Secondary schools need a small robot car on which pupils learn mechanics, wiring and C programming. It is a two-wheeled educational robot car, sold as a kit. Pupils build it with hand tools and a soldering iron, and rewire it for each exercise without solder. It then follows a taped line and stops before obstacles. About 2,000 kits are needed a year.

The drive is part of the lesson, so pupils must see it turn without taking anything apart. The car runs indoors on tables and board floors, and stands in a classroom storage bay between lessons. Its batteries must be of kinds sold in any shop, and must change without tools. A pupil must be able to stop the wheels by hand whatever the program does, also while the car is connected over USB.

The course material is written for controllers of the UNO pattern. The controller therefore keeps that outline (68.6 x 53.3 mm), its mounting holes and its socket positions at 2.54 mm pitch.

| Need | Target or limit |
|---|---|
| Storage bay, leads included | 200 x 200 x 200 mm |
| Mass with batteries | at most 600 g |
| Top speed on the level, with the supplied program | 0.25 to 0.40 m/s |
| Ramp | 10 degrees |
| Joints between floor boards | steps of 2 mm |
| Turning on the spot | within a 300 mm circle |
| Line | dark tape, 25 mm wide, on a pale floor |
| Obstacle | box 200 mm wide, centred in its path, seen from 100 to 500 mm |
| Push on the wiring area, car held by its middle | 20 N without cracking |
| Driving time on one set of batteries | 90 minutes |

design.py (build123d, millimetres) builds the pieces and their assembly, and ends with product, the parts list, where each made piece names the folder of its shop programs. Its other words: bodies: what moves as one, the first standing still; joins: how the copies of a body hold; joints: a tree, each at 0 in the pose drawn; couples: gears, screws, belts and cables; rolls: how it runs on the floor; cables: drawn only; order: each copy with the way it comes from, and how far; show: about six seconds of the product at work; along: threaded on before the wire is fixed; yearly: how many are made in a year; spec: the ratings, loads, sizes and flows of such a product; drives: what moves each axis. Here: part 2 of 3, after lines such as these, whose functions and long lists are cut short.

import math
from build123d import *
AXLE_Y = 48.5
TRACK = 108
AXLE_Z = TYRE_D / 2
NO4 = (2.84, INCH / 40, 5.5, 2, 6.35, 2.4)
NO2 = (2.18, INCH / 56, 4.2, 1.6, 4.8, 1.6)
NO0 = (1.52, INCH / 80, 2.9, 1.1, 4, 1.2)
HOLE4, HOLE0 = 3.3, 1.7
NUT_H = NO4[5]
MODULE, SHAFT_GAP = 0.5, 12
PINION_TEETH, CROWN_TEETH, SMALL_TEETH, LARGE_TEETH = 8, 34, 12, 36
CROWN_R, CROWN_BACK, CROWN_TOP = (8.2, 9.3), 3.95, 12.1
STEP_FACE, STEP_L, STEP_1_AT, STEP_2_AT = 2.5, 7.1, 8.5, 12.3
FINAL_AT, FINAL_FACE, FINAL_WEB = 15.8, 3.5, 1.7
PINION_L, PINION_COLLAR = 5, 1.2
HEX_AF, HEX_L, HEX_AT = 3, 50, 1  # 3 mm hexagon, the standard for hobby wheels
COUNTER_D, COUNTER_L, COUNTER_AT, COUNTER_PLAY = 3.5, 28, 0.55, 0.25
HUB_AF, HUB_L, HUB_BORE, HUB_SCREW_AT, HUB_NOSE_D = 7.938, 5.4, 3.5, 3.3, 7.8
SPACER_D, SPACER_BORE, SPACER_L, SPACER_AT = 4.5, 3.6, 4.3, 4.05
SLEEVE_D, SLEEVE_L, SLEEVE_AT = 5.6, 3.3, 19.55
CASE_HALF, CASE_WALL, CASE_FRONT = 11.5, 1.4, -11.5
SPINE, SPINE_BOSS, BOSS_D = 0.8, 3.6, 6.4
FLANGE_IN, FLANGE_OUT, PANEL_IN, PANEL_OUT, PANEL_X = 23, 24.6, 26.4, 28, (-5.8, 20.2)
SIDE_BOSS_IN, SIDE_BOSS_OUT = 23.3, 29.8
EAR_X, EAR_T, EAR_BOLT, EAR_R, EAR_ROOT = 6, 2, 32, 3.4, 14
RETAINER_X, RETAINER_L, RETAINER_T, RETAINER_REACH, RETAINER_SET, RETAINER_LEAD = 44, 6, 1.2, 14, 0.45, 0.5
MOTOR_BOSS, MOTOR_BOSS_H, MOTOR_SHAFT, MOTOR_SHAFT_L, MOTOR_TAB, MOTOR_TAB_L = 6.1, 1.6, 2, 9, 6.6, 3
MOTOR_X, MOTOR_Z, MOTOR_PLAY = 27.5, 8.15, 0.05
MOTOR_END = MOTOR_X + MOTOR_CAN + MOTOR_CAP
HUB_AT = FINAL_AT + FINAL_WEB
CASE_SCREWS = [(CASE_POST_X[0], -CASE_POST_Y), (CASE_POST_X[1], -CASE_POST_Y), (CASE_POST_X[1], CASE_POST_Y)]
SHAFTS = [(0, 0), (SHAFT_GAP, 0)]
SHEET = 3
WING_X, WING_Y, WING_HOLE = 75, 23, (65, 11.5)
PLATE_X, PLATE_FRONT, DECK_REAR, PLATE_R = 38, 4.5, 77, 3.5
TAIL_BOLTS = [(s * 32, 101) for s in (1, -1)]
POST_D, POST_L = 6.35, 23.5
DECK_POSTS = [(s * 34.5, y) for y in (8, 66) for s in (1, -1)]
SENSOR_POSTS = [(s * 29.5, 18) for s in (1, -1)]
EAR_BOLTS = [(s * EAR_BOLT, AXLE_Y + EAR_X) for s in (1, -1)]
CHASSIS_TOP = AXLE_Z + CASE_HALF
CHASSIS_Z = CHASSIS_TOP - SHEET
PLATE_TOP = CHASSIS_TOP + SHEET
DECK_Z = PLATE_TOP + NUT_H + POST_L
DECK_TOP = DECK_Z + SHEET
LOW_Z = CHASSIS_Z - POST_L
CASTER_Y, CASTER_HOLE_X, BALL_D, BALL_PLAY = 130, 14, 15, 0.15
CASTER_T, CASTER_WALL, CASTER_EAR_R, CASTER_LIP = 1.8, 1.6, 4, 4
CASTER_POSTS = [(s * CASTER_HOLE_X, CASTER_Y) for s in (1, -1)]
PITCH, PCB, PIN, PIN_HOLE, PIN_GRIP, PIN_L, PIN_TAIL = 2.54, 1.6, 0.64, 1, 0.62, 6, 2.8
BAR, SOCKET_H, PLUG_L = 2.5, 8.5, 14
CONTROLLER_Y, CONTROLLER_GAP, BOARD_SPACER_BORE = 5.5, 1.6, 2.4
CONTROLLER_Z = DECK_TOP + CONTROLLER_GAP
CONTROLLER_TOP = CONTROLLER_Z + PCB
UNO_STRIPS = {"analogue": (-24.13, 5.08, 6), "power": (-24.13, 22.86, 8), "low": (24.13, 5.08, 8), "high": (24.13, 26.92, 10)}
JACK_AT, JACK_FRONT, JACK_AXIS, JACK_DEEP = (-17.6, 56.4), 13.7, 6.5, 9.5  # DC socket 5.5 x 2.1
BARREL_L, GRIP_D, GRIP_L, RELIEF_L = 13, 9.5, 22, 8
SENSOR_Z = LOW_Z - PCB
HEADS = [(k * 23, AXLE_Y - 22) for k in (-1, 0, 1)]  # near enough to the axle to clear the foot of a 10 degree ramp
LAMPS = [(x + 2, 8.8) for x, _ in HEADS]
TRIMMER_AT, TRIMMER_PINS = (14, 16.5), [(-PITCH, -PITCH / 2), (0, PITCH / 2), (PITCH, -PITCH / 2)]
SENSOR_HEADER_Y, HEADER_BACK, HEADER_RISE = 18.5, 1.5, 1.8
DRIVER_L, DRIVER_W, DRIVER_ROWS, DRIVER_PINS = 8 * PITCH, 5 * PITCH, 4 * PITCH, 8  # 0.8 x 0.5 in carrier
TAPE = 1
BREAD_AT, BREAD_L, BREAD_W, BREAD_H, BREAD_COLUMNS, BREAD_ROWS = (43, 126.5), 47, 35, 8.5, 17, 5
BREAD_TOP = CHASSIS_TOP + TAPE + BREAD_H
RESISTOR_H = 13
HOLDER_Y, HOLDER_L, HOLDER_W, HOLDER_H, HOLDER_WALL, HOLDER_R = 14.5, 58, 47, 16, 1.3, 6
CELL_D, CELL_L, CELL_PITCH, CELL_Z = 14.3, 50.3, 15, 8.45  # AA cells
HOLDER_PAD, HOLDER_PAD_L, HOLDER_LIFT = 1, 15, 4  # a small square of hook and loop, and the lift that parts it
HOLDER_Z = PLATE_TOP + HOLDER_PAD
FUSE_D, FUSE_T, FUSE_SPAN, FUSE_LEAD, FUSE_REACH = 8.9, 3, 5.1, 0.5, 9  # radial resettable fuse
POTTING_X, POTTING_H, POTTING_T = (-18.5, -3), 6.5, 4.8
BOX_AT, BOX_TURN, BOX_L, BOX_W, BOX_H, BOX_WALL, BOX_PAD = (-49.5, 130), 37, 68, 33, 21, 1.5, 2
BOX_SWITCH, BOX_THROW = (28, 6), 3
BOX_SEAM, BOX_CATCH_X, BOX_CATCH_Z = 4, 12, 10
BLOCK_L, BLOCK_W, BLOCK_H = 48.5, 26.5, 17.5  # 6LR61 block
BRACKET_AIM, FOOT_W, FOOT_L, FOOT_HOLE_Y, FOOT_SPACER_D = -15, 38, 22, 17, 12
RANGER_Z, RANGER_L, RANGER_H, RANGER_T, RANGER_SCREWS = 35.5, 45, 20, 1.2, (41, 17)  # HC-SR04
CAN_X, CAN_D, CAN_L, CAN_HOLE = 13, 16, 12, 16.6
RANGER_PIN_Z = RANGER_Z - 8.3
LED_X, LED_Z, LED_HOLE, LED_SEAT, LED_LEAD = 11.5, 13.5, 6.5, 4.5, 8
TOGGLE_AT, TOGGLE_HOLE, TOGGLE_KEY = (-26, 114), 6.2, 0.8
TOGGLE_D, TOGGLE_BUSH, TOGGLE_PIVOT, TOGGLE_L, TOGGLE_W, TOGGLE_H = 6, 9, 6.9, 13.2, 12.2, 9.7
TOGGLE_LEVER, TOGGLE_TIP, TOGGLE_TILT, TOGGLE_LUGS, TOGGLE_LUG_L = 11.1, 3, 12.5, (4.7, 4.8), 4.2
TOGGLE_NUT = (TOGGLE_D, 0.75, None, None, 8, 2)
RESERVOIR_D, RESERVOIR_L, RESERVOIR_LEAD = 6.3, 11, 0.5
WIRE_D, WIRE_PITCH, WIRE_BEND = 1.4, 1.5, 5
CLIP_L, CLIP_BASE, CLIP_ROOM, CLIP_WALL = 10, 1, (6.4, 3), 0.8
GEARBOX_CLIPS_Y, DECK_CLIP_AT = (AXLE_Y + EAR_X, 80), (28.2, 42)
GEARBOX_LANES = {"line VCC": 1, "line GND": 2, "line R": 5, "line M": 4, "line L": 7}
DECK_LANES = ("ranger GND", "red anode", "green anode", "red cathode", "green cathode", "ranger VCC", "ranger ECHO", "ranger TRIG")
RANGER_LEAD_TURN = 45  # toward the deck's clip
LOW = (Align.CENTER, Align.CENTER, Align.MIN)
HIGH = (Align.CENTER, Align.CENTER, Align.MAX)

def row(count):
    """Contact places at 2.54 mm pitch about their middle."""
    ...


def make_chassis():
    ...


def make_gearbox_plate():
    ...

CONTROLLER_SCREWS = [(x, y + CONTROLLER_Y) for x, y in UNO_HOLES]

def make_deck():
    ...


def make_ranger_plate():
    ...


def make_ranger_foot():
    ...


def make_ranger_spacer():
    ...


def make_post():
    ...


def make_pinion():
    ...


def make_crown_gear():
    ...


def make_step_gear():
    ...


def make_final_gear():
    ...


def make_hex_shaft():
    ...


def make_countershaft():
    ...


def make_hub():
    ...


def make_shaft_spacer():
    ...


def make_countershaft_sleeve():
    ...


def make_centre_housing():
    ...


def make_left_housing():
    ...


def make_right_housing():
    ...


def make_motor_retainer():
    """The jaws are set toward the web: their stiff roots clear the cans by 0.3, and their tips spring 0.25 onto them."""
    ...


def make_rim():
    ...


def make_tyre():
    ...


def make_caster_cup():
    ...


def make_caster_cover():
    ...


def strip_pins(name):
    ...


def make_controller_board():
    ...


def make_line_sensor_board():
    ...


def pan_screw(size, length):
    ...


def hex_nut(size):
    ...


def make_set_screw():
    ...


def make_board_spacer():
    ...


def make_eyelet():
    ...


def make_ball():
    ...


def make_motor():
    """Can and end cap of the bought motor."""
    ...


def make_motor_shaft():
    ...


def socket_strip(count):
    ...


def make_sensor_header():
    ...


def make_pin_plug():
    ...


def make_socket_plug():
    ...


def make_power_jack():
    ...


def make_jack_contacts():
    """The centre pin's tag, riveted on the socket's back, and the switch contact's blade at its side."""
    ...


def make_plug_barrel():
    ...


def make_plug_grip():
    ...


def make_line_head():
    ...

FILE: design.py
def lamp(d, high, lead, thick):
    with BuildPart() as led:
        Cylinder(d / 2, high, align=LOW)
        fillet(led.edges().sort_by(Axis.Z)[-1], d / 2 - 0.1)
        Cylinder(d / 2 + 0.4, 1, align=LOW)
        with GridLocations(PITCH, 0, 2, 1):
            Box(thick, thick, lead, align=HIGH)
    return led.part


def make_trimmer():
    with BuildPart() as trimmer:
        Box(6.8, 6.8, 4.8, align=LOW)
        with Locations((0, 0, 4.8)):
            Cylinder(1.7, 0.4, align=HIGH, mode=Mode.SUBTRACT)
            with PolarLocations(0, 2, angular_range=180):
                Box(2.6, 0.6, 1.2, align=HIGH, mode=Mode.SUBTRACT)
        with GridLocations(3.6, 6.8, 2, 2):
            Box(0.7, 0.6, 4.8, align=LOW, mode=Mode.SUBTRACT)
        with Locations(*TRIMMER_PINS):
            Cylinder(0.25, PIN_TAIL, align=HIGH)
    return trimmer.part


def make_led_holder():
    with BuildPart() as holder:
        with BuildSketch(Plane.XZ):
            bore, skin = 2.49, LED_HOLE / 2
            Polygon((bore, 1), (bore, 1 - LED_SEAT), (2.95, 1 - LED_SEAT), (2.95, -6), (skin + 0.1, -6), (skin + 0.35, -SHEET - 0.8), (skin + 0.35, -SHEET),
                    (skin, -SHEET), (skin, 0), (4.2, 0), (4.2, 0.4), (3.4, 1), align=None)
        revolve(axis=Axis.Z)
        with Locations((0, 0, -1)), PolarLocations(0, 2, 45, 180):
            Box(10, 1, 6, align=HIGH, mode=Mode.SUBTRACT)  # slits between the four jaws
    return holder.part


def make_resistor():
    with BuildPart() as resistor:
        with Locations(Location((0, 0, RESISTOR_H), (90, 0, 0))):
            Cylinder(1.1, 6)
            fillet(resistor.edges().filter_by(GeomType.CIRCLE), 0.6)
            Cylinder(0.3, 3 * PITCH + PIN)
        with Locations((0, 1.5 * PITCH, -PIN_L), (0, -1.5 * PITCH, -PIN_L)):
            Cylinder(PIN / 2, RESISTOR_H + PIN_L + 0.4, align=LOW)
    return resistor.part


# ======== Bought: ranger, lying on its back with the cans up
def make_ranger_board():
    with BuildPart() as board:
        Box(RANGER_L, RANGER_H, RANGER_T, align=HIGH)
        with GridLocations(*RANGER_SCREWS, 2, 2):
            Hole(HOLE0 / 2)
    return board.part


def make_ranger_cans():
    with BuildPart() as cans:
        with GridLocations(2 * CAN_X, 0, 2, 1):
            Cylinder(CAN_D / 2, CAN_L, align=LOW)
        fillet(cans.edges().group_by(Axis.Z)[-1], 0.6)
        with Locations((0, 0, CAN_L)), GridLocations(2 * CAN_X, 0, 2, 1):
            Cylinder(CAN_D / 2 - 1.5, 2, align=HIGH, mode=Mode.SUBTRACT)
        with BuildSketch():
            with Locations((0, 7.3)):
                SlotOverall(10.2, 3.8)  # crystal
        extrude(amount=3.4)
        with Locations(*[(x, RANGER_PIN_Z - RANGER_Z) for x in row(4)]):
            Cone(0.9, 0.35, 1.4, align=LOW)
    return cans.part


def make_ranger_parts():
    pin_y, pin_z = RANGER_PIN_Z - RANGER_Z, -RANGER_T - BAR - 0.6
    with BuildPart() as parts:
        with Locations((0, 0, CAN_L - 2)), GridLocations(2 * CAN_X, 0, 2, 1):
            Cylinder(CAN_D / 2 - 1.55, 0.4, align=LOW)
            Cone(3.4, 3.6, 1.4, align=LOW)
            with Locations((0, 0, 1.4)):
                Cone(0.6, 3.3, 0.9, align=HIGH, mode=Mode.SUBTRACT)
        with Locations((0, 0, -RANGER_T)):
            with Locations((-17.5, 0), (17.5, 0), Location((0, 1.5), 90)):  # three chips and their legs
                Box(3.9, 9, 1.6, align=HIGH)
                with GridLocations(0, PITCH / 2, 1, 7):
                    Box(6, 0.4, 0.6, align=HIGH)
            with Locations((-9, 0), (9, 0)), GridLocations(3, 3.6, 2, 4):
                Box(0.8, 1.6, 0.6, align=HIGH)
            with Locations((0, 7), (0, -4.5)), GridLocations(3, 0, 4, 1):
                Box(1.6, 0.8, 0.6, align=HIGH)
            with GridLocations(2 * CAN_X, 10, 2, 2):
                Cone(0.4, 0.9, 1.2, align=HIGH)  # the transducers' solder joints
            with Locations((0, pin_y)):
                Box(4 * PITCH, BAR, BAR, align=HIGH)
        with Locations(*[(x, pin_y, pin_z) for x in row(4)]):
            Box(PIN, PIN, 1, align=LOW)
            with Locations((0, PIN / 2, 0)):
                Box(PIN, PIN / 2 + 2 + PIN_L, PIN, align=(Align.CENTER, Align.MAX, Align.CENTER))
    return parts.part


# ======== Bought: motor driver module
def make_driver_board():
    with BuildPart() as board:
        with BuildSketch():
            Rectangle(DRIVER_L, DRIVER_W)
            with GridLocations(PITCH, DRIVER_ROWS, DRIVER_PINS, 2):
                Circle(PIN_HOLE / 2, mode=Mode.SUBTRACT)
        extrude(amount=PCB)
    return board.part


def make_driver_parts():
    with BuildPart() as parts:
        with Locations((0, 0, PCB)):
            Box(5, 4.4, 1.1, align=LOW)  # HTSSOP-16
            with GridLocations(0.65, 0, 8, 1):
                Box(0.25, 6.4, 0.4, align=LOW)
            with Locations((6.5, -2)):
                Box(3.2, 1.6, 1.4, align=LOW)
            with Locations((5.5, 1.5), (-5.5, 1.5), (-5.5, -2)):
                Box(1.6, 0.8, 0.8, align=LOW)
        with GridLocations(0, DRIVER_ROWS, 1, 2):
            Box(DRIVER_PINS * PITCH, BAR, BAR, align=HIGH)
        with Locations((0, 0, PIN_TAIL)), GridLocations(PITCH, DRIVER_ROWS, DRIVER_PINS, 2):
            Box(PIN, PIN, PIN_L + BAR + PIN_TAIL, align=HIGH)
    return parts.part


def make_sense_resistor():
    with BuildPart() as chip:
        Box(1.6, 3.2, 0.6, align=HIGH)  # size 1206, on the pads that the carrier has for it underneath
    return chip.part


# ======== Bought: motor switch and its capacitor; the case's top seats under the chassis at z = 0
def make_toggle_bush():
    with BuildPart() as bush:
        Box(TOGGLE_L, TOGGLE_W, 0.6, align=HIGH)  # steel cover over the case
        Cylinder(TOGGLE_D / 2, TOGGLE_BUSH, align=LOW)
        chamfer(bush.edges().group_by(Axis.Z)[-1], 0.4)
        with Locations((TOGGLE_D / 2, 0, 0)):
            Box(0.9, TOGGLE_KEY + 0.2, TOGGLE_BUSH, align=LOW, mode=Mode.SUBTRACT)  # keyway
        with Locations((0, 0, TOGGLE_BUSH)):
            Hole(2.2, 4.5)
    return bush.part


def make_toggle_case():
    with BuildPart() as case:
        with Locations((0, 0, -TOGGLE_H)):
            Box(TOGGLE_L - 0.4, TOGGLE_W - 0.4, TOGGLE_H - 0.6, align=LOW)
        chamfer(case.edges().group_by(Axis.Z)[0], 0.5)
    return case.part


def make_toggle_lever():
    """It stands at ON, leaning outboard; a push from that side stops the motors."""
    with BuildPart() as lever:
        with Locations(Location((0, 0, TOGGLE_PIVOT), (0, -TOGGLE_TILT, 0))):
            Sphere(2.15)
            Cone(1, TOGGLE_TIP / 2, TOGGLE_LEVER, align=LOW)
            with Locations((0, 0, TOGGLE_LEVER)):
                Sphere(TOGGLE_TIP / 2)
    return lever.part


def make_toggle_lugs():
    with BuildPart() as lugs:
        with Locations((0, 0, -TOGGLE_H)), GridLocations(*TOGGLE_LUGS, 3, 2):
            Box(0.8, 2, TOGGLE_LUG_L, align=HIGH)
    return lugs.part


def make_reservoir():
    """It stands along z, with its leads bent toward -x, to the switch's two output lugs."""
    reach, below = TOGGLE_L / 2 + RESERVOIR_D / 2 - TOGGLE_LUGS[0] - 0.4, 1.2
    with BuildPart() as can:
        Cylinder(RESERVOIR_D / 2, RESERVOIR_L, align=LOW)
        fillet(can.edges().filter_by(GeomType.CIRCLE), 0.4)
        with GridLocations(0, TOGGLE_LUGS[1], 1, 2):
            Cylinder(RESERVOIR_LEAD / 2, below + 0.4, align=HIGH)
            with Locations(Location((0, 0, -below), (0, -90, 0))):
                Cylinder(RESERVOIR_LEAD / 2 - 0.02, reach, align=LOW)
    return can.part


def make_cable_clip():
    """Stuck on at z = 0; the wires snap in past its lip."""
    half, top = CLIP_ROOM[0] / 2, CLIP_BASE + CLIP_ROOM[1]
    with BuildPart() as clip:
        with BuildSketch(Plane.XZ):
            RectangleRounded(2 * (half + CLIP_WALL), top + CLIP_WALL, CLIP_WALL, align=(Align.CENTER, Align.MIN))
            Rectangle(2 * half, top, align=(Align.CENTER, Align.MIN), mode=Mode.SUBTRACT)
            Rectangle(CLIP_L, CLIP_BASE + WIRE_D - 0.2, align=Align.MIN, mode=Mode.SUBTRACT)
            Rectangle(CLIP_L, CLIP_BASE, align=(Align.CENTER, Align.MIN))
        extrude(amount=CLIP_L / 2, both=True)
    return clip.part


# ======== Bought: breadboard
BREAD_STRIPS = [(x, side * (1.5 + (BREAD_ROWS - 1) / 2) * PITCH) for x in row(BREAD_COLUMNS) for side in (-1, 1)]
BREAD_HOLES = [(x, y + v) for x, y in BREAD_STRIPS for v in row(BREAD_ROWS)]


def make_breadboard():
    with BuildPart() as body:
        Box(BREAD_L, BREAD_W, BREAD_H, align=LOW)
        fillet(body.edges().filter_by(Axis.Z), 1)
        with Locations((0, 0, BREAD_H)):
            Box(BREAD_L - 6, 2.6, 2.5, align=HIGH, mode=Mode.SUBTRACT)
        with Locations(*BREAD_STRIPS):
            Box(1.7, BREAD_ROWS * PITCH, BREAD_H - 1.2, align=LOW, mode=Mode.SUBTRACT)
        with Locations(*[(x, y, BREAD_H) for x, y in BREAD_HOLES]):
            Box(1.1, 1.1, 1.3, align=HIGH, mode=Mode.SUBTRACT)
    return body.part


def make_breadboard_clips():
    with BuildPart() as clip:
        Box(1.7, BREAD_ROWS * PITCH, BREAD_H - 1.2, align=LOW)
        with Locations(*[(0, y, 2) for y in row(BREAD_ROWS)]):
            Box(PIN_GRIP, PIN_GRIP, BREAD_H, align=LOW, mode=Mode.SUBTRACT)
    with BuildPart() as clips:
        with Locations(*BREAD_STRIPS):
            add(clip.part)
    return clips.part


def pad(length, width, thick):
    with BuildPart() as tape:
        Box(length, width, thick, align=LOW)
    return tape.part


# ======== Bought: batteries and their holders
CELLS = [(k * CELL_PITCH, 1 if k % 2 else -1) for k in (-1, 0, 1)]  # place across, and the way the plus pole points
CELL_END = HOLDER_L / 2 - HOLDER_WALL - 0.6


def make_cell_holder():
    with BuildPart() as tray:
        with BuildSketch(Plane.XZ) as end:
            Rectangle(HOLDER_W, HOLDER_H, align=(Align.CENTER, Align.MIN))
            fillet(end.vertices().group_by(Axis.Y)[-1], HOLDER_R)
        extrude(amount=HOLDER_L / 2, both=True)
        with BuildSketch(Plane.XZ):
            with Locations(*[(x, CELL_Z) for x, _ in CELLS]):
                Circle(CELL_D / 2 + 0.02)
                Rectangle(CELL_D + 0.04, HOLDER_H, align=(Align.CENTER, Align.MIN))
            with Locations((0, CELL_Z - 2)):
                Rectangle(2 * CELL_PITCH, HOLDER_H, align=(Align.CENTER, Align.MIN))
        extrude(amount=HOLDER_L / 2 - HOLDER_WALL, both=True, mode=Mode.SUBTRACT)
        with Locations((0, 0, CELL_Z - 1)):
            Box(HOLDER_W, HOLDER_L / 2, HOLDER_H, align=LOW, mode=Mode.SUBTRACT)  # room for fingers
        with BuildSketch(Plane.XZ):
            with Locations(*[(x, CELL_Z) for x, _ in CELLS]):
                Circle(1.25)
            with Locations((-CELL_PITCH / 2, CELL_Z - 1), (CELL_PITCH - 4.5, CELL_Z - 1.5)):
                Rectangle(2, 6.5)
        extrude(amount=HOLDER_L, both=True, mode=Mode.SUBTRACT)
    return tray.part


def make_holder_contacts():
    inside = HOLDER_L / 2 - HOLDER_WALL
    spring = inside + CELL_END - CELL_L + 0.2
    with BuildPart() as contacts:
        for x, way in CELLS:
            with Locations(Location((x, way * inside, CELL_Z), (90 * way, 0, 0))):
                Cylinder(2.6, inside - CELL_END, align=LOW)
            with Locations(Location((x, -way * inside, CELL_Z), (-90 * way, 0, 0))):
                Cone(4, 2.6, spring, align=LOW)  # conical spring, pressing 0.2 into its cell
                Cone(3.3, 1.9, spring, align=LOW, mode=Mode.SUBTRACT)
                Cylinder(4, 0.3, align=LOW)
        rivets = [(x, -1) for x, _ in CELLS[1:]] + [(x, 1) for x, _ in CELLS]
        with Locations(*[Location((x, end * inside, CELL_Z), (-90 * end, 0, 0)) for x, end in rivets]):
            Cylinder(1.25, HOLDER_WALL, align=LOW)
            with Locations((0, 0, HOLDER_WALL)):
                Cylinder(2.1, 0.5, align=LOW)
            Cylinder(1, HOLDER_WALL + 1, align=LOW, mode=Mode.SUBTRACT)
        with Locations((-CELL_PITCH, HOLDER_L / 2 + 0.4, CELL_Z - 1)):
            Box(2, 4, 0.3, align=(Align.CENTER, Align.MIN, Align.MAX))  # solder tag of the plus pole
        for x, end in ((-CELL_PITCH / 2, -1), (CELL_PITCH / 2, 1)):  # links that put the cells in series
            with Locations((x, end * (inside - 0.15), CELL_Z)):
                Box(CELL_PITCH - 3, 0.3, 1.5)
    return contacts.part


def make_fuse():
    """It stands on its two leads, along z."""
    with BuildPart() as fuse:
        with Locations(Location((FUSE_SPAN / 2, 0, FUSE_REACH), (90, 0, 0))):
            Cylinder(FUSE_D / 2, FUSE_T)
        fillet(fuse.edges().filter_by(GeomType.CIRCLE), 1)
        with Locations((0, 0, FUSE_REACH)):
            Cylinder(FUSE_LEAD / 2, FUSE_REACH + 1.5, align=HIGH)
            with Locations((FUSE_SPAN, 0, 0)):
                Cylinder(FUSE_LEAD / 2, FUSE_REACH - 2, align=HIGH)
    return fuse.part


FUSE_SEAT = Pos(-CELL_PITCH, HOLDER_L / 2 + 0.5, CELL_Z - 0.75) * Rot(X=-90)  # in the holder's frame: one lead lies on the plus tag
FUSE_TAIL = FUSE_SEAT * Pos(FUSE_SPAN + FUSE_LEAD / 2, 0, 2.8) * Rot(Y=90)  # the red wire leaves the other lead


def make_fuse_potting():
    """A bead on the holder's rear wall: it covers the tag and the fuse's leads, and anchors the red wire."""
    with BuildPart() as bead:
        with Locations((sum(POTTING_X) / 2, HOLDER_L / 2, CELL_Z - 0.4)):
            Box(POTTING_X[1] - POTTING_X[0], POTTING_T, POTTING_H, align=(Align.CENTER, Align.MIN, Align.CENTER))
        fillet(bead.edges().filter_by_position(Axis.Y, HOLDER_L / 2 + 1, HOLDER_L), 1)
        add(make_holder_contacts(), mode=Mode.SUBTRACT)
        with Locations(FUSE_SEAT * Pos(0, 0, -1), FUSE_SEAT * Pos(FUSE_SPAN, 0, 1.5)):
            Cylinder(FUSE_LEAD / 2 + 0.05, FUSE_REACH, align=LOW, mode=Mode.SUBTRACT)
        with Locations(FUSE_TAIL * Pos(0, 0, -FUSE_LEAD)):
            Cylinder(WIRE_D / 2 + 0.05, CELL_PITCH, align=LOW, mode=Mode.SUBTRACT)
    return bead.part


def make_cell():
    with BuildPart() as cell:
        Cylinder(CELL_D / 2, CELL_L - 1.2, align=LOW)
        chamfer(cell.edges().filter_by(GeomType.CIRCLE), 0.4)
        Cylinder(2.55, CELL_L, align=LOW)
    return cell.part


def box_shell():
    with BuildPart() as shell:
        Box(BOX_L, BOX_W, BOX_H, align=LOW)
        fillet(shell.edges(), 2)
        with Locations((0, 0, BOX_WALL)):
            Box(BOX_L - 2 * BOX_WALL, BOX_W - 2 * BOX_WALL, BOX_H - 2 * BOX_WALL, align=LOW, mode=Mode.SUBTRACT)
    return shell.part


BLOCK_X = BOX_WALL + (BLOCK_L - BOX_L) / 2


def make_battery_box():
    with BuildPart() as case:
        add(box_shell())
        split(bisect_by=Plane.XY.offset(BOX_SEAM))
        with Locations((BLOCK_X + BLOCK_L / 2, 0, BOX_H - 1)):
            Box(3, BOX_W - 2, BOX_H - 1 - BOX_SEAM, align=(Align.MIN, Align.CENTER, Align.MAX))  # carries the snap clip
        with Locations((*BOX_SWITCH, BOX_H - 1)):
            Box(7, 12, 5, align=HIGH)
        with Locations((BOX_SWITCH[0], BOX_SWITCH[1] - BOX_THROW / 2, BOX_H)):
            Box(3.6, 4 + BOX_THROW, 3, align=HIGH, mode=Mode.SUBTRACT)
            with Locations((0, 0, -3)):
                Box(5.2, 4 + BOX_THROW, 1.1, align=LOW, mode=Mode.SUBTRACT)
        with Locations((BOX_CATCH_X, 0, BOX_CATCH_Z)):
            Box(9, BOX_W - 2 * BOX_WALL + 1.2, 2, align=LOW, mode=Mode.SUBTRACT)  # for the lid's catches
        with Locations(Location((BOX_L / 2, -8, BOX_H / 2), (0, 90, 0))):
            Cylinder(1.5, 4, mode=Mode.SUBTRACT)  # the lead leaves here
    return case.part


def make_battery_box_lid():
    with BuildPart() as lid:
        add(box_shell())
        split(bisect_by=Plane.XY.offset(BOX_SEAM), keep=Keep.BOTTOM)
        with Locations((BLOCK_X, BLOCK_W / 2 + 0.5, BOX_WALL), (BLOCK_X, -BLOCK_W / 2 - 0.5, BOX_WALL)):
            Box(30, 1, 5, align=LOW)
        with BuildSketch(Plane.YZ.offset(BOX_CATCH_X)):
            wall = BOX_W / 2 - BOX_WALL
            Polygon((wall - 1, 1), (wall, 1), (wall, BOX_CATCH_Z), (wall + 0.4, BOX_CATCH_Z), (wall - 0.1, BOX_CATCH_Z + 1.8), (wall - 1, BOX_CATCH_Z + 1.8), align=None)
            mirror(about=Plane.YZ)
        extrude(amount=4, both=True)
    return lid.part


def make_switch_knob():
    with BuildPart() as knob:
        with Locations((0, 0, -3)):
            Box(3.5, 4, 4.5, align=LOW)
            Box(5.1, 4, 1, align=LOW)
        with Locations((0, 0, 1.5)):
            Box(4, 1, 0.8, mode=Mode.SUBTRACT)
    return knob.part


def make_block_battery():
    with BuildPart() as battery:
        with Locations((-BLOCK_L / 2, 0, 0)):
            Box(BLOCK_L - 2.3, BLOCK_W, BLOCK_H, align=(Align.MIN, Align.CENTER, Align.MIN))
        fillet(battery.edges().filter_by(Axis.X), 2.2)
        with Locations(*[Location((BLOCK_L / 2, y, BLOCK_H / 2), (0, 90, 0)) for y in (-6.35, 6.35)]):
            Cylinder(3.3, 2.3, align=HIGH)
    return battery.part


# ======== Places
SIDES = {"left": 1, "right": -1}
UPSIDE_DOWN = Rot(180, 0, 0)


def gear_at(side, x, z, turn=0, y=0):
    """A place in the gearbox's frame on that side; the piece's z points outward."""
    return Plane((side * z, AXLE_Y + x, AXLE_Z + y), x_dir=(0, 1, 0), z_dir=(side, 0, 0)).location * Rot(Z=turn)


def motor_at(side, z=0):
    """z along the motor's shaft, from the can's front."""
    return Plane((side * MOTOR_Z, AXLE_Y + MOTOR_X - z, AXLE_Z), x_dir=(0, 0, 1), z_dir=(0, -1, 0)).location


def bread_hole(column, line):
    """Columns count from 0 at the inner end; lines 1 to 5 lie behind the groove, -1 to -5 before it."""
    return BREAD_AT[0] + row(BREAD_COLUMNS)[column], BREAD_AT[1] + math.copysign(abs(line) + 0.5, line) * PITCH, BREAD_TOP


def strip_hole(name, contact):
    x, y = strip_pins(name)[contact]
    return x, y + CONTROLLER_Y, CONTROLLER_TOP + SOCKET_H


def strip_at(name):
    x, y, count = UNO_STRIPS[name]
    return Pos(x, CONTROLLER_Y + y + (count - 1) * PITCH / 2, CONTROLLER_TOP)


BRACKET = Pos(*WING_HOLE, CHASSIS_TOP + SHEET) * Rot(Z=BRACKET_AIM) * Pos(0, -FOOT_HOLE_Y, 0)
FACE = BRACKET * Pos(0, SHEET, 0) * Rot(X=90)  # the ranger plate's back, z forward
RANGER = FACE * Pos(0, RANGER_Z, 0)
RANGER_HOLES = [(sx * RANGER_SCREWS[0] / 2, sy * RANGER_SCREWS[1] / 2) for sx in (-1, 1) for sy in (-1, 1)]
LEDS = [FACE * Pos(x, LED_Z, SHEET - LED_SEAT) for x in (-LED_X, LED_X)]
BOX = Pos(*BOX_AT, CHASSIS_TOP + BOX_PAD) * Rot(Z=BOX_TURN)
HOLDER = Pos(0, HOLDER_Y + HOLDER_L / 2, HOLDER_Z)
TOGGLE = Pos(*TOGGLE_AT, CHASSIS_Z)
RESERVOIR = TOGGLE * Pos(TOGGLE_L / 2 + RESERVOIR_D / 2, 0, -RESERVOIR_L - 0.4)
CLIPS = [Pos(0, y, AXLE_Z - CASE_HALF) * Rot(Y=180) for y in GEARBOX_CLIPS_Y] + [Pos(*DECK_CLIP_AT, DECK_Z) * Rot(Y=180)]
JACK = Pos(JACK_AT[0], CONTROLLER_Y + JACK_AT[1], CONTROLLER_TOP)
BARREL = JACK * Pos(0, JACK_FRONT - JACK_DEEP, JACK_AXIS) * Rot(X=-90)
DRIVER_PIN_1, RESISTOR_COLUMNS = (8, -2), (5, 6)
DRIVER = Pos(*bread_hole(*DRIVER_PIN_1)) * Pos((DRIVER_PINS - 1) * PITCH / 2, DRIVER_ROWS / 2, BAR)

# Pin plugs
ON_CONTROLLER = {"5V": ("power", 3), "GND": ("power", 2), "D2": ("low", 2), "D3": ("low", 3), "D4": ("low", 4), "D5": ("low", 5), "D6": ("low", 6), "D7": ("low", 7),
                 "D8": ("high", 0), "D9": ("high", 1), "D10": ("high", 2), "D11": ("high", 3), "D12": ("high", 4), "GND2": ("high", 6)}
# Pin plugs: signal -> column and line of the breadboard
ON_BREADBOARD = {"5V in": (1, 1), "5V ranger": (1, 2), "5V line": (1, 3),
                 "GND in": (0, -1), "GND line": (0, -2), "GND red": (0, -3), "GND green": (0, -4), "GND ranger": (0, -5),
                 "green in": (5, -4), "red in": (6, -4), "green out": (5, 5), "red out": (6, 4),
                 "AOUT1": (10, -3), "AOUT2": (11, -3), "BOUT2": (12, -3), "BOUT1": (13, -3), "VM": (14, -3), "GND cells": (15, -3),
                 "AIN1": (10, 3), "AIN2": (11, 3), "BIN2": (12, 3), "BIN1": (13, 3), "GND driver": (15, 3), "VM 2": (14, 5), "GND cells 2": (15, 4)}
PIN_PLUGS = {**{name: Pos(*strip_hole(*at)) for name, at in ON_CONTROLLER.items()}, **{name: Pos(*bread_hole(*at)) for name, at in ON_BREADBOARD.items()}}
LINE_PLUGS = {f"line {name}": Pos(x, SENSOR_HEADER_Y + HEADER_BACK + BAR, LOW_Z + HEADER_RISE) * Rot(X=-90) for name, x in zip(("VCC", "GND", "R", "M", "L"), row(5))}
RANGER_PLUGS = {f"ranger {name}": RANGER * Pos(x, RANGER_PIN_Z - RANGER_Z - 2, -RANGER_T - BAR - 0.6) * Rot(X=90) for name, x in zip(("VCC", "TRIG", "ECHO", "GND"), row(4))}
LED_PLUGS = {f"{colour} {lead}": led * Pos(x, 0, PIN_L - LED_LEAD - 1) * UPSIDE_DOWN for colour, led in zip(("red", "green"), LEDS) for lead, x in zip(("anode", "cathode"), row(2))}
SOCKET_PLUGS = {**LINE_PLUGS, **RANGER_PLUGS, **LED_PLUGS}
PLUGS = {**PIN_PLUGS, **SOCKET_PLUGS}
SCREW_L = {"short": 9.5, "mid": 12.7, "long": 15.9}
CASE_SCREW, CASE_SCREW_L, RANGER_SCREW_L = (2.6, 1.17, 4.9, 2.1), 17, 9.5

if __name__ == "__main__":
    post, eyelet, plug, step_gear, led = make_post(), make_eyelet(), make_pin_plug(), make_step_gear(), lamp(5, 8.6, LED_LEAD, PIN)
    short_screw, mid_screw, long_screw = (pan_screw(NO4, length) for length in SCREW_L.values())
    nut, small_nut = hex_nut(NO4), hex_nut(NO0)
    sides = SIDES.values()
    at = lambda places, z: [Pos(x, y, z) for x, y in places]
    copies = lambda places, piece: [place * piece for place in places]
    assembly = Compound(children=[
        Pos(0, 0, CHASSIS_Z) * make_chassis(),  # Chassis-1
        Pos(0, 0, CHASSIS_TOP) * make_gearbox_plate(),  # Gearbox plate-1
        Pos(0, 0, DECK_Z) * make_deck(),  # Deck-1
        *copies(at(DECK_POSTS, DECK_Z - POST_L) + at(SENSOR_POSTS + CASTER_POSTS, LOW_Z), post),  # Post
        *copies([p * UPSIDE_DOWN for p in at(DECK_POSTS, CHASSIS_Z)], long_screw),  # Long screw
        *copies(at(SENSOR_POSTS, PLATE_TOP) + at([WING_HOLE], CHASSIS_TOP + 2 * SHEET), mid_screw),  # Mid screw
        *copies(at(DECK_POSTS, DECK_TOP) + at(CASTER_POSTS, CHASSIS_TOP), short_screw),  # Short screw
        *copies([p * UPSIDE_DOWN for p in at(SENSOR_POSTS, SENSOR_Z) + at(CASTER_POSTS, LOW_Z - 2 * CASTER_T) + at(EAR_BOLTS, CHASSIS_TOP - EAR_T - 0.1)], short_screw),  # Short screw
        *copies(at(DECK_POSTS + EAR_BOLTS, PLATE_TOP) + at([WING_HOLE] + TAIL_BOLTS, CHASSIS_Z - NUT_H), nut),  # Nut
        *copies(at(TAIL_BOLTS, PLATE_TOP), short_screw),  # Short screw
        *copies(CLIPS, make_cable_clip()),  # Cable clip

        gear_at(1, 0, 0) * make_centre_housing(),  # Centre housing-1
        gear_at(1, 0, 0) * make_left_housing(),  # Left housing-1
        gear_at(-1, 0, 0) * make_right_housing(),  # Right housing-1
        *copies([gear_at(s, x, FLANGE_OUT, y=y) for s in sides for x, y in CASE_SCREWS], pan_screw(CASE_SCREW, CASE_SCREW_L)),  # Gearbox screw
        *copies([gear_at(s, x, SPINE_BOSS) for s in sides for x, _ in SHAFTS] + [gear_at(s, x, SIDE_BOSS_IN) * UPSIDE_DOWN for s in sides for x, _ in SHAFTS], eyelet),  # Eyelet
        *copies([gear_at(s, 0, HEX_AT) for s in sides], make_hex_shaft()),  # Hex shaft
        *copies([gear_at(s, SHAFT_GAP, COUNTER_AT) for s in sides], make_countershaft()),  # Countershaft
        *copies([gear_at(s, 0, SPACER_AT) for s in sides], make_shaft_spacer()),  # Shaft spacer
        *copies([gear_at(s, SHAFT_GAP, SLEEVE_AT) for s in sides], make_countershaft_sleeve()),  # Countershaft sleeve
        *copies([gear_at(s, SHAFT_GAP, CROWN_BACK) for s in sides], make_crown_gear()),  # Crown gear
        *copies([gear_at(s, 0, STEP_1_AT) for s in sides] + [gear_at(s, SHAFT_GAP, STEP_2_AT, 180 / SMALL_TEETH) for s in sides], step_gear),  # Step gear
        *copies([gear_at(s, 0, FINAL_AT) for s in sides], make_final_gear()),  # Final gear
        *copies([gear_at(s, 0, HUB_AT) for s in sides], make_hub()),  # Hub
        *copies([gear_at(s, 0, HUB_AT + HUB_SCREW_AT) * Pos(0, HEX_AF / 2 + 3, 0) * Rot(X=-90) for s in sides], make_set_screw()),  # Set screw
        *copies([motor_at(s) for s in sides], make_motor()),  # Motor
        *copies([motor_at(s) for s in sides], make_motor_shaft()),  # Motor shaft
        *copies([motor_at(s, MOTOR_SHAFT_L - PINION_L + PINION_COLLAR) for s in sides], make_pinion()),  # Pinion
        Pos(0, AXLE_Y + RETAINER_X, AXLE_Z) * Rot(X=90) * make_motor_retainer(),  # Motor retainer-1
        *copies([gear_at(s, 0, TRACK / 2) for s in sides], make_rim()),  # Rim
        *copies([gear_at(s, 0, TRACK / 2) for s in sides], make_tyre()),  # Tyre
        Pos(0, CASTER_Y, LOW_Z - CASTER_T) * make_caster_cup(),  # Caster cup-1
        Pos(0, CASTER_Y, LOW_Z - CASTER_T) * make_caster_cover(),  # Caster cover-1
        Pos(0, CASTER_Y, BALL_D / 2) * make_ball(),  # Caster ball-1

        Pos(0, 0, SENSOR_Z) * make_line_sensor_board(),  # Line sensor board-1
        *copies(at(HEADS, SENSOR_Z), make_line_head()),  # Line head
        *copies(at(LAMPS, LOW_Z + 1.8), lamp(3, 5.2, 1.8 + PIN_TAIL, 0.5)),  # Line lamp
        Pos(*TRIMMER_AT, LOW_Z) * make_trimmer(),  # Trimmer-1

        Pos(0, SENSOR_HEADER_Y, LOW_Z) * make_sensor_header(),  # Sensor header-1

        Pos(0, CONTROLLER_Y, CONTROLLER_Z) * make_controller_board(),  # Controller board-1
        *copies(at(CONTROLLER_SCREWS, DECK_TOP), make_board_spacer()),  # Board spacer
        *copies(at(CONTROLLER_SCREWS, CONTROLLER_TOP), pan_screw(NO2, SCREW_L["short"])),  # Board screw
        strip_at("analogue") * socket_strip(6),  # Analogue socket-1
        strip_at("power") * socket_strip(8),  # Power socket-1
        strip_at("low") * socket_strip(8),  # Low digital socket-1
        strip_at("high") * socket_strip(10),  # High digital socket-1
        JACK * make_power_jack(),  # Power jack-1
        JACK * make_jack_contacts(),  # Jack contacts-1
        BARREL * make_plug_barrel(),  # Plug barrel-1
        BARREL * Pos(0, 0, BARREL_L) * make_plug_grip(),  # Plug grip-1

        Pos(*BREAD_AT, CHASSIS_TOP) * pad(BREAD_L - 1, BREAD_W - 1, TAPE),  # Breadboard tape-1
        Pos(*BREAD_AT, CHASSIS_TOP + TAPE) * make_breadboard(),  # Breadboard-1
        Pos(*BREAD_AT, CHASSIS_TOP + TAPE) * make_breadboard_clips(),  # Breadboard clips-1
        DRIVER * make_driver_board(),  # Driver board-1
        DRIVER * make_driver_parts(),  # Driver parts-1
        *copies([DRIVER * Pos(x, 0, 0) for x in row(DRIVER_PINS)[:2]], make_sense_resistor()),  # Sense resistor
        TOGGLE * make_toggle_bush(),  # Toggle bush-1
        TOGGLE * make_toggle_case(),  # Toggle case-1
        TOGGLE * make_toggle_lever(),  # Toggle lever-1
        TOGGLE * make_toggle_lugs(),  # Toggle lugs-1
        TOGGLE * Pos(0, 0, SHEET) * hex_nut(TOGGLE_NUT),  # Toggle nut-1
        RESERVOIR * make_reservoir(),  # Reservoir-1
        *copies([Pos(bread_hole(column, 1)[0], BREAD_AT[1], BREAD_TOP) for column in RESISTOR_COLUMNS], make_resistor()),  # Resistor
        *copies(PIN_PLUGS.values(), plug),  # Pin plug
        *copies(SOCKET_PLUGS.values(), make_socket_plug()),  # Socket plug

        HOLDER * Pos(0, 0, -HOLDER_PAD) * pad(HOLDER_PAD_L, HOLDER_PAD_L, HOLDER_PAD),  # Holder pad-1
        HOLDER * make_cell_holder(),  # Cell holder-1
        HOLDER * make_holder_contacts(),  # Holder contacts-1
        HOLDER * FUSE_SEAT * make_fuse(),  # Fuse-1
        HOLDER * make_fuse_potting(),  # Fuse potting-1
        *copies([HOLDER * Pos(x, way * (CELL_END - CELL_L), CELL_Z) * Rot(X=-90 * way) for x, way in CELLS], make_cell()),  # Cell
        BOX * Pos(-4, -3, -BOX_PAD) * pad(34, 20, BOX_PAD),  # Box pad-1
        BOX * make_battery_box_lid(),  # Battery box lid-1
        BOX * make_battery_box(),  # Battery box-1
        BOX * Pos(*BOX_SWITCH, BOX_H) * make_switch_knob(),  # Switch knob-1
        BOX * Pos(BLOCK_X, 0, BOX_WALL) * make_block_battery(),  # Block battery-1

        Pos(*WING_HOLE, CHASSIS_TOP) * make_ranger_spacer(),  # Ranger spacer-1
        BRACKET * make_ranger_foot(),  # Ranger foot-1
        FACE * make_ranger_plate(),  # Ranger plate-1
        RANGER * make_ranger_board(),  # Ranger board-1
        RANGER * make_ranger_cans(),  # Ranger cans-1
        RANGER * make_ranger_parts(),  # Ranger parts-1
        *copies([RANGER * p for p in at(RANGER_HOLES, SHEET)], pan_screw(NO0, RANGER_SCREW_L)),  # Ranger screw
        *copies([RANGER * p for p in at(RANGER_HOLES, -RANGER_T - NO0[5])], small_nut),  # Ranger nut
        *copies([place * Pos(0, 0, LED_SEAT) for place in LEDS], make_led_holder()),  # LED holder
        LEDS[0] * led,  # Red LED-1
        LEDS[1] * led,  # Green LED-1
    ])


# ======== The product
def named(piece, *numbers):
    return [f"{piece}-{n}" for n in numbers]


def made(name, material, finish, **more):
    return {name: {"folder": name.lower().replace(" ", "_"), "material": material, "finish": finish, **more}}


def bought(name, what, material, finish, grams, **more):
    return {name: {"bought": what, "material": material, "finish": finish, "grams": grams, **more}}


def thread(size, male, z0, z1):
    return {"male": male, "d": size[0], "pitch": round(size[1], 4), "from": [0, 0, z0], "to": [0, 0, z1]}


def screw(name, what, size, length, grams):
    return bought(name, what, "steel", "nickel", grams, threads=[thread(size, True, 0, -length)])


def put(copies, way=None, travel=30):
    step = {"put": [copies] if isinstance(copies, str) else copies}
    return {**step, "from": list(way), "travel": travel} if way else step


def plug_name(signal):
    return f"Pin plug-{list(PIN_PLUGS).index(signal) + 1}" if signal in PIN_PLUGS else f"Socket plug-{list(SOCKET_PLUGS).index(signal) + 1}"


def heading(place):
    return tuple(round(v, 4) for v in Plane(place).z_dir)


def cable(colour, start, way, end, d=WIRE_D):
    """start and end: a plug's signal, or a place whose z points along the leaving wire. way: points, and places that hold the wire along their z."""
    first, last = (PLUGS[p] * Pos(0, 0, PLUG_L) if isinstance(p, str) else p for p in (start, end))
    stops = [first, *way, last * UPSIDE_DOWN]
    points = [p.position if isinstance(p, Location) else Vector(p) for p in stops]
    runs = [(b - a).normalized() for a, b in zip(points, points[1:])]
    ways = [Vector(heading(p)) if isinstance(p, Location) else (runs[k - 1] + runs[k]).normalized() for k, p in enumerate(stops)]
    return {"d": d, "finish": f"{colour} plastic", "through": [["frame", [round(v, 2) for v in p], [round(v, 3) for v in w]] for p, w in zip(points, ways)]}


def in_clip(clip, lane):
    """Where a wire lies in the middle of a clip, running forward; the lanes are four across and two deep."""
    across, layer = divmod(lane, 2)
    return clip * Pos((1.5 - across) * WIRE_PITCH, 0, CLIP_BASE + (layer + 0.5) * WIRE_PITCH) * Rot(X=90)


def under_gearbox(signal):
    """A line sensor's wire, from the chassis' window down and forward through both clips to its plug."""
    x, lane = PLUGS[signal].position.X, GEARBOX_LANES[signal]
    return [(x, 116, 32), (x, 104, 14), in_clip(CLIPS[1], lane) * Pos(0, 0, -CLIP_L / 2), in_clip(CLIPS[0], lane) * Pos(0, 0, CLIP_L / 2)]


def under_deck(signal):
    """A wire to the bracket: inboard of the rear post, through the deck's clip, then outward, high above the front of the tyre."""
    held = in_clip(CLIPS[2], DECK_LANES.index(signal))
    front, bend = held * Pos(0, 0, CLIP_L / 2), PLATE_X - held.position.X
    return [held * Pos(0, 0, DECK_CLIP_AT[1] - DECK_REAR + PLATE_R), front, Pos(bend, -bend, 0) * Pos(front.position) * Rot(Y=90)]


def under_ranger(signal, aim=BRACKET_AIM):
    """The quarter bend under a ranger's plug."""
    centre = Pos((PLUGS[signal] * Pos(0, 0, PLUG_L)).position) * Rot(Z=aim) * Pos(0, WIRE_BEND, 0)
    return [centre * Rot(X=turn) * Pos(0, 0, -WIRE_BEND) * Rot(X=90) for turn in (0, -45)]


def short_way(signal, past):
    """A ranger's 200 mm lead: close round the rear post, through the deck's clip, then down past a point and under the red lamp's plugs."""
    held = in_clip(CLIPS[2], DECK_LANES.index(signal))
    return [held * Pos(0, 0, DECK_CLIP_AT[1] - DECK_POSTS[2][1]), held * Pos(0, 0, CLIP_L / 2), past, *under_ranger(signal, RANGER_LEAD_TURN)]


def motor_tab(side, up):
    return motor_at(side, MOTOR_X - MOTOR_END - MOTOR_TAB_L) * Pos(up * MOTOR_TAB, 0, 0) * UPSIDE_DOWN


def toggle_lug(pole, output=0):
    """pole: -1 for plus, 1 for minus. output: 0 on the common lug, -1 and 1 for the two wires on the ON lug."""
    return TOGGLE * Pos(abs(output) * TOGGLE_LUGS[0], (pole * TOGGLE_LUGS[1] + output * WIRE_PITCH) / 2, -TOGGLE_H - TOGGLE_LUG_L) * UPSIDE_DOWN


MOTOR = "FA-130 brushed motor with knurled shaft, 3 V DC, 12300 rpm, 0.15 A free, 2.1 A stalled"
RANGER_UNIT = "ultrasonic ranger module HC-SR04, 5 V 15 mA"
DRIVER_UNIT = "twin H-bridge motor driver module DRV8833, 2.7 to 10.8 V, 1.2 A and 2 A peak a motor, with pads for sense resistors and two pins for each pole of the supply"
BREAD_UNIT = "solderless breadboard, 170 points, 1 A a contact"
HOLDER_UNIT = "battery holder 3 x AA, 58 x 47 x 16, solder tag and lead, 4.5 V"
BOX_UNIT = "battery holder with lid and switch for a 9 V block, 68 x 33 x 21"
PLUG_UNIT = "DC barrel plug 5.5 x 2.1, 9 V 1 A"
JACK_UNIT = "DC barrel socket 5.5 x 2.1, 24 V 2.5 A"
TOGGLE_UNIT = "toggle switch M6, on-on, DPDT, 3 A 250 V"
UP, DOWN, FRONT, REAR = (0, 0, 1), (0, 0, -1), (0, -1, 0), (0, 1, 0)
FACING, BEHIND = heading(FACE), heading(FACE * UPSIDE_DOWN)
STAGE = LARGE_TEETH / SMALL_TEETH
RATIO = CROWN_TEETH / PINION_TEETH * STAGE ** 3  # 114.75
MOTOR_RPM, MOTOR_WORKING, MOTOR_STALL, GEAR_YIELD = 12300, 0.00107, 0.0035, 0.65
FREE_AMPS, STALL_AMPS, SENSE_VOLTS, SENSE_OHMS = 0.15, 2.1, 0.2, 0.2
MOTOR_PEAK = MOTOR_STALL * (SENSE_VOLTS / SENSE_OHMS - FREE_AMPS) / (STALL_AMPS - FREE_AMPS)  # the driver chops each motor's current at 1 A

bodies, joints, couples, drives, joins, side_steps = {"frame": ["Chassis-1"]}, [], [], [], [], []
for n, (name, side) in enumerate(SIDES.items(), 1):
    outward, inward = (side, 0, 0), (-side, 0, 0)
    housing, inner_eyelets, outer_eyelets = f"{name.title()} housing-1", named("Eyelet", 2 * n - 1, 2 * n), named("Eyelet", 2 * n + 3, 2 * n + 4)
    train = [(f"{name} wheel", 0, [f"{piece}-{n}" for piece in ("Final gear", "Hub", "Set screw", "Hex shaft", "Shaft spacer", "Rim", "Tyre")]),
             (f"{name} second gear", SHAFT_GAP, [f"Step gear-{n + 2}"]), (f"{name} first gear", 0, [f"Step gear-{n}"]), (f"{name} crown", SHAFT_GAP, [f"Crown gear-{n}"])]
    for body, x, members in train:
        bodies[body] = members
        joints.append({"name": body, "type": "hinge", "on": "frame", "moves": body, "at": list(gear_at(side, x, STEP_2_AT).position), "axis": [1, 0, 0]})
    couples += [{"follows": fast[0], "drive": slow[0], "ratio": -STAGE, "between": [fast[2][0], slow[2][0]]} for slow, fast in zip(train, train[1:])]
    bodies[f"{name} rotor"] = [f"Motor shaft-{n}", f"Pinion-{n}"]
    joints.append({"name": f"{name} rotor", "type": "hinge", "on": "frame", "moves": f"{name} rotor", "at": list(motor_at(side).position), "axis": [0, 1, 0]})
    couples.append({"follows": f"{name} rotor", "drive": f"{name} crown", "ratio": side * CROWN_TEETH / PINION_TEETH, "between": [f"Pinion-{n}", f"Crown gear-{n}"]})
    drives.append({"joint": f"{name} wheel", "by": [f"Motor-{n}", f"Motor shaft-{n}"], "rated": round(MOTOR_WORKING * RATIO * GEAR_YIELD, 3),
                   "peak": round(MOTOR_PEAK * RATIO * GEAR_YIELD, 3), "speed": round(6 * MOTOR_RPM / RATIO), "brake": False})
    joins += [[eye, "Centre housing-1", "press"] for eye in inner_eyelets] + [[eye, housing, "press"] for eye in outer_eyelets]
    joins += [[f"Pinion-{n}", f"Motor shaft-{n}", "press"], [f"Final gear-{n}", f"Hub-{n}", "press"], [f"Rim-{n}", f"Hex shaft-{n}", "press"], [f"Tyre-{n}", f"Rim-{n}", "press"],
              [f"Motor-{n}", housing, "snap"], ["Motor retainer-1", f"Motor-{n}", "clamp"]]
    side_steps += [
        put(inner_eyelets, outward, 20),
        {"group": f"{name} side", "steps": [
            put(housing), put(outer_eyelets, inward, 25),
            {"group": f"{name} output", "steps": [put(f"Hex shaft-{n}"), put(f"Hub-{n}", outward, 40), put(f"Set screw-{n}", (0, 0, side), 8), put(f"Final gear-{n}", inward, 25)]},
            put(f"Countershaft-{n}", inward, 35), put(f"Countershaft sleeve-{n}", inward), put(f"@{name} output", inward, 50), put(f"Step gear-{n + 2}", inward),
            put(f"Step gear-{n}", inward), put(f"Crown gear-{n}", inward), put(f"Shaft spacer-{n}", inward)]},
        put(f"@{name} side", outward), put(named("Gearbox screw", 3 * n - 2, 3 * n - 1, 3 * n), outward, 25),
        {"group": f"{name} motor", "steps": [put([f"Motor-{n}", f"Motor shaft-{n}"]), put(f"Pinion-{n}", FRONT, 15)]}, put(f"@{name} motor", REAR, 45)]

bodies |= {"caster ball": ["Caster ball-1"], "switch": ["Switch knob-1"], "toggle": ["Toggle lever-1"]}
joints += [{"name": "caster", "type": "hinge", "on": "frame", "moves": "caster ball", "at": [0, CASTER_Y, BALL_D / 2], "axis": [1, 0, 0]},
           {"name": "power switch", "type": "slide", "on": "frame", "moves": "switch", "at": list((BOX * Pos(*BOX_SWITCH, BOX_H)).position), "axis": list(heading(BOX * Rot(X=90))),
            "range": [0, BOX_THROW], "holds_by": ["Switch knob-1", "Battery box-1"]},
           {"name": "motor switch", "type": "hinge", "on": "frame", "moves": "toggle", "at": list((TOGGLE * Pos(0, 0, TOGGLE_PIVOT)).position), "axis": [0, 1, 0],
            "range": [0, 2 * TOGGLE_TILT], "holds_by": ["Toggle lever-1", "Toggle bush-1"]}]

SOCKETS = {"analogue": "Analogue socket-1", "power": "Power socket-1", "low": "Low digital socket-1", "high": "High digital socket-1"}
SENSOR_PARTS = named("Line head", 1, 2, 3) + named("Line lamp", 1, 2, 3) + ["Trimmer-1", "Sensor header-1"]
joins += [[part, "Controller board-1", "solder"] for part in (*SOCKETS.values(), "Power jack-1")]
joins += [[part, "Line sensor board-1", "solder"] for part in SENSOR_PARTS]
joins += [[part, "Breadboard clips-1", "press"] for part in ["Driver parts-1"] + named("Resistor", 1, 2) + [plug_name(s) for s in ON_BREADBOARD]]
joins += [[plug_name(signal), SOCKETS[strip], "press"] for signal, (strip, _) in ON_CONTROLLER.items()]
joins += [[plug_name(signal), "Sensor header-1", "press"] for signal in LINE_PLUGS] + [[plug_name(signal), "Ranger parts-1", "press"] for signal in RANGER_PLUGS]
joins += [[plug_name(signal), f"{signal.split()[0].title()} LED-1", "press"] for signal in LED_PLUGS]
joins += [["Ranger foot-1", "Ranger plate-1", "glue"], ["Plug barrel-1", "Power jack-1", "press"],
          ["LED holder-1", "Ranger plate-1", "snap"], ["LED holder-2", "Ranger plate-1", "snap"], ["Red LED-1", "LED holder-1", "press"], ["Green LED-1", "LED holder-2", "press"],
          ["Breadboard tape-1", "Chassis-1", "glue"], ["Breadboard tape-1", "Breadboard-1", "glue"], ["Battery box lid-1", "Battery box-1", "snap"], ["Fuse-1", "Holder contacts-1", "solder"]]
joins += [["Fuse potting-1", "Cell holder-1", "glue"], ["Reservoir-1", "Toggle lugs-1", "solder"], *[[chip, "Driver board-1", "solder"] for chip in named("Sense resistor", 1, 2)],
          ["Cable clip-1", "Centre housing-1", "glue"], ["Cable clip-2", "Centre housing-1", "glue"], ["Cable clip-3", "Deck-1", "glue"]]
joins += [["Holder pad-1", "Gearbox plate-1", "glue"], ["Holder pad-1", "Cell holder-1", "glue"], ["Box pad-1", "Chassis-1", "glue"], ["Box pad-1", "Battery box lid-1", "glue"]]
joins += [[cell, "Cell holder-1", "rests"] for cell in named("Cell", 1, 2, 3)]

FUSE_OUT = HOLDER * FUSE_TAIL
HOLDER_MINUS = HOLDER * Pos(CELL_PITCH - 4.2, HOLDER_WALL + 0.3 - HOLDER_L / 2, CELL_Z + 1) * Rot(-55, -30, 0)

# Logic rail: 9 V block, 0.1 A -> box switch -> barrel plug -> 0.5 A resettable fuse on the controller, whose step-down converter gives 5 V, 0.13 A,
# to the processor (15 mA), ranger (15 mA), line sensor (80 mA) and LEDs (10 mA each). The block's clip is inside the bought box, and its twin lead is one cable
# Motor rail: 3 x AA, 4.5 V, 2 A at most -> 1.6 A resettable fuse -> 3 A motor switch, 470 uF on its outputs -> two leads a pole, each to a 1 A strip of its own -> DRV8833.
# The motor switch is the stop: it cuts both poles of the cells, whether or not the controller runs on USB. The pack's two leads stand in a loop, on which it slides out.
# The driver's 0.2 ohm sense resistors chop each motor's current at 1 A, whatever the program does; a motor takes 0.75 A at rated torque. The program pulses the
# motors to 3 V, and spreads each change of speed over 0.2 s or more, so that the caster stays down.
# Left motor: AOUT1, AOUT2, pulsed by D9, direction D12. Right motor: BOUT1, BOUT2, pulsed by D10, direction D11.
# Ranger: D2 trigger, D3 echo. Line heads: D5, D6, D7. LEDs: D4 and D8 through 330 ohms. One jumper joins the grounds. There is no brake or encoder.
cables = [
    cable("red", "5V", [(-21, 42, 110), (-11, 52, 124), (5, 72, 137), (19, 92, 139), (27, 112, 127), (26, 126, 100)], "5V in"),
    cable("black", "GND", [(-21, 37, 111), (-10, 46, 126), (6, 67, 139), (20, 88, 141), (29, 106, 131), (26, 120, 102)], "GND in"),
    cable("yellow", "D2", [(26, 21, 104), (35, 43, 107), (44, 58, 97), (42, 68, 76), (40, 72, 68), (33, 71, 65), *short_way("ranger TRIG", (37, 28, 61))], "ranger TRIG"),
    cable("green", "D3", [(27, 26, 105), (26, 44, 107), (35, 62, 100), (39, 73, 81), (38, 78, 71), (33, 76, 66), *short_way("ranger ECHO", (40, 27, 62))], "ranger ECHO"),
    cable("red", "5V ranger", [(27, 130, 81), (26, 117, 91), (22, 106, 93), (21, 92, 79), (28, 80, 64), *short_way("ranger VCC", (32, 29, 61))], "ranger VCC"),
    cable("black", "GND ranger", [(23, 110, 77), (25, 100, 89), (29, 91, 82), (26, 84, 71), *under_deck("ranger GND"), (62, 26, 66), (70, 20, 57), *under_ranger("ranger GND")], "ranger GND"),
    cable("white", "D4", [(23, 24, 119), (23, 36, 140), (22, 54, 155), (24, 72, 158), (26, 94, 138), (33, 110, 102)], "green in"),
    cable("white", "D8", [(24, 35, 117), (24, 43, 139), (22, 57, 152), (23, 73, 155), (28, 95, 134), (36, 111, 100)], "red in"),
    cable("yellow", "D5", [(22, 27, 116), (13, 38, 128), (-6, 56, 130), (-18, 71, 126), (-17, 92, 109), (-10, 109, 88), (-5, 115, 56), *under_gearbox("line R")], "line R"),
    cable("green", "D6", [(21, 30, 114), (12, 41, 126), (-2, 57, 132), (-15, 72, 129), (-15, 92, 111), (-9, 114, 86), (0, 116, 58), *under_gearbox("line M")], "line M"),
    cable("blue", "D7", [(22, 33, 112), (12, 43, 123), (-6, 59, 128), (-22, 76, 128), (-21, 96, 107), (-6, 113, 84), (3, 115, 57), *under_gearbox("line L")], "line L"),
    cable("red", "5V line", [(33, 132, 98), (24, 126, 121), (7, 120, 127), (-10, 117, 115), (-12, 116, 90), (-5, 119, 57), *under_gearbox("line VCC")], "line VCC"),
    cable("black", "GND line", [(33, 120, 100), (26, 120, 120), (11, 118, 125), (-6, 116, 113), (-10, 115, 92), (-6, 116, 55), *under_gearbox("line GND")], "line GND"),
    cable("white", "D9", [(22, 39, 115), (26, 49, 132), (31, 63, 138), (34, 86, 135), (44, 112, 119), (48, 131, 91)], "AIN1"),
    cable("white", "D10", [(24, 39, 118), (28, 50, 135), (34, 68, 145), (40, 88, 145), (48, 112, 131), (55, 132, 96)], "BIN1"),
    cable("white", "D11", [(24, 42, 116), (26, 53, 132), (31, 72, 139), (39, 94, 137), (50, 116, 123), (53, 132, 93)], "BIN2"),
    cable("white", "D12", [(24, 45, 116), (25, 57, 134), (31, 72, 142), (36, 90, 141), (43, 113, 126), (50, 132, 93)], "AIN2"),
    cable("black", "GND2", [(23, 51, 114), (25, 62, 134), (30, 76, 145), (38, 92, 146), (49, 114, 132), (59, 132, 98)], "GND driver"),
    cable("white", "AOUT1", [(47, 114, 89), (38, 117, 101), (24, 116, 105), (10, 112, 98), (5, 109, 80), (8, 113, 42)], motor_tab(1, 1)),
    cable("blue", "AOUT2", [(48, 112, 93), (37, 113, 105), (23, 113, 107), (10, 111, 102), (2, 112, 81), (12, 116, 48), (10, 115, 29)], motor_tab(1, -1)),
    cable("white", "BOUT2", [(50, 115, 87), (40, 118, 98), (26, 116, 102), (10, 113, 95), (0, 109, 78), (-8, 113, 42)], motor_tab(-1, 1)),
    cable("blue", "BOUT1", [(52, 120, 85), (41, 115, 100), (28, 113, 104), (12, 110, 99), (-1, 109, 82), (-9, 115, 48), (-9, 115, 29)], motor_tab(-1, -1)),
    cable("red", FUSE_OUT, [FUSE_OUT * Pos(0, 0, POTTING_X[1] - FUSE_OUT.position.X), (12, 79, 53), (21, 84, 69), (25, 87, 98), (23, 98, 115), (10, 104, 100), (-6, 108, 70), (-11, 108, 40), (-11, 107, 19), (-20, 109, 13)], toggle_lug(-1)),
    cable("black", HOLDER_MINUS, [(6, 26, 58), (6, 50, 58), (7, 68, 59), (12, 80, 65), (20, 86, 91), (22, 97, 116), (8, 105, 100), (-9, 110, 70), (-12, 117, 42), (-10, 119, 20), (-19, 119, 12)], toggle_lug(1)),
    cable("red", "VM", [(52, 117, 79), (39, 115, 91), (23, 115, 95), (8, 112, 89), (1, 111, 66), (-3, 114, 31), (-7, 111, 16), (-16, 110, 13)], toggle_lug(-1, -1)),
    cable("black", "GND cells", [(54, 117, 86), (42, 114, 98), (30, 113, 99), (9, 112, 87), (4, 112, 66), (1, 111, 33), (-6, 118, 18), (-15, 117, 14)], toggle_lug(1, -1)),
    cable("red", "VM 2", [(53, 148, 71), (47, 153, 59), (38, 148, 44), (18, 144, 42), (10, 123, 45), (8, 117, 35), (2, 118, 22), (-14, 114, 13)], toggle_lug(-1, 1)),
    cable("black", "GND cells 2", [(59, 145, 70), (54, 154, 61), (40, 150, 44), (17, 146, 43), (7, 123, 46), (4, 118, 38), (0, 121, 22), (-14, 121, 14)], toggle_lug(1, 1)),
    cable("green", "green out", [(32, 135, 73), (24, 126, 80), (16, 114, 84), (10, 99, 79), (21, 91, 67), *under_deck("green anode"), (68, 28, 66), (77, 22, 59)], "green anode"),
    cable("red", "red out", [(37, 134, 76), (32, 126, 88), (19, 112, 92), (11, 98, 84), (19, 87, 66), *under_deck("red anode"), (52, 27, 59)], "red anode"),
    cable("black", "GND red", [(24, 116, 78), (22, 111, 89), (16, 102, 93), (13, 92, 82), (23, 84, 66), *under_deck("red cathode"), (52, 28, 61)], "red cathode"),
    cable("black", "GND green", [(23, 113, 75), (21, 106, 83), (20, 96, 78), (28, 86, 67), *under_deck("green cathode"), (70, 30, 66), (80, 22, 59)], "green cathode"),
    cable("black", BARREL * Pos(0, 0, BARREL_L + GRIP_L + RELIEF_L), [(-14, 124, 78), (-2, 138, 71), (-1, 149, 60), (-8, 150, 53)], BOX * Pos(BOX_L / 2 - 1, -8, BOX_H / 2) * Rot(Y=90), 2.2),
]

# Each hub is set on its plain shaft against a gauge, and each pinion is pressed flush with its shaft's end on a flat anvil.
# The set screws, and the nuts of the gearbox's ears, the tail and the bracket, get a drop of a threadlocker that is safe on plastics; the nylon posts lock their own screws.
order = [
    put("Chassis-1"), put("Gearbox plate-1", UP), put(named("Long screw", 1, 2, 3, 4), DOWN), put(named("Nut", 1, 2, 3, 4), UP),
    put(named("Short screw", 13, 14), UP), put(named("Nut", 8, 9), DOWN),
    {"group": "motor switch", "steps": [put([f"Toggle {part}-1" for part in ("bush", "case", "lever", "lugs")]), put("Reservoir-1", (1, 0, 0), 15)]},
    {"put": ["@motor switch"], "path": [[0, 0, -TOGGLE_BUSH], [2.5, 0, -12]]}, {"put": ["Toggle nut-1"], "path": [[0, 0, TOGGLE_BUSH - SHEET], [-2.5, 0, 12]]},
    {"group": "gearbox", "steps": [put("Centre housing-1"), *side_steps, put("Motor retainer-1", REAR, 20), put(named("Cable clip", 1, 2), DOWN, 15)]},
    put("@gearbox", DOWN, 40), put(named("Short screw", 11, 12), DOWN, 35), put(named("Nut", 5, 6), UP),
    put(named("Mid screw", 1, 2) + named("Short screw", 5, 6), UP), put(named("Post", 5, 6, 7, 8), DOWN),
    {"group": "line sensor", "steps": [put("Line sensor board-1"), put(SENSOR_PARTS[:3], DOWN, 15), put(SENSOR_PARTS[3:], UP, 15), *[put(plug_name(s), REAR, 15) for s in LINE_PLUGS]]},
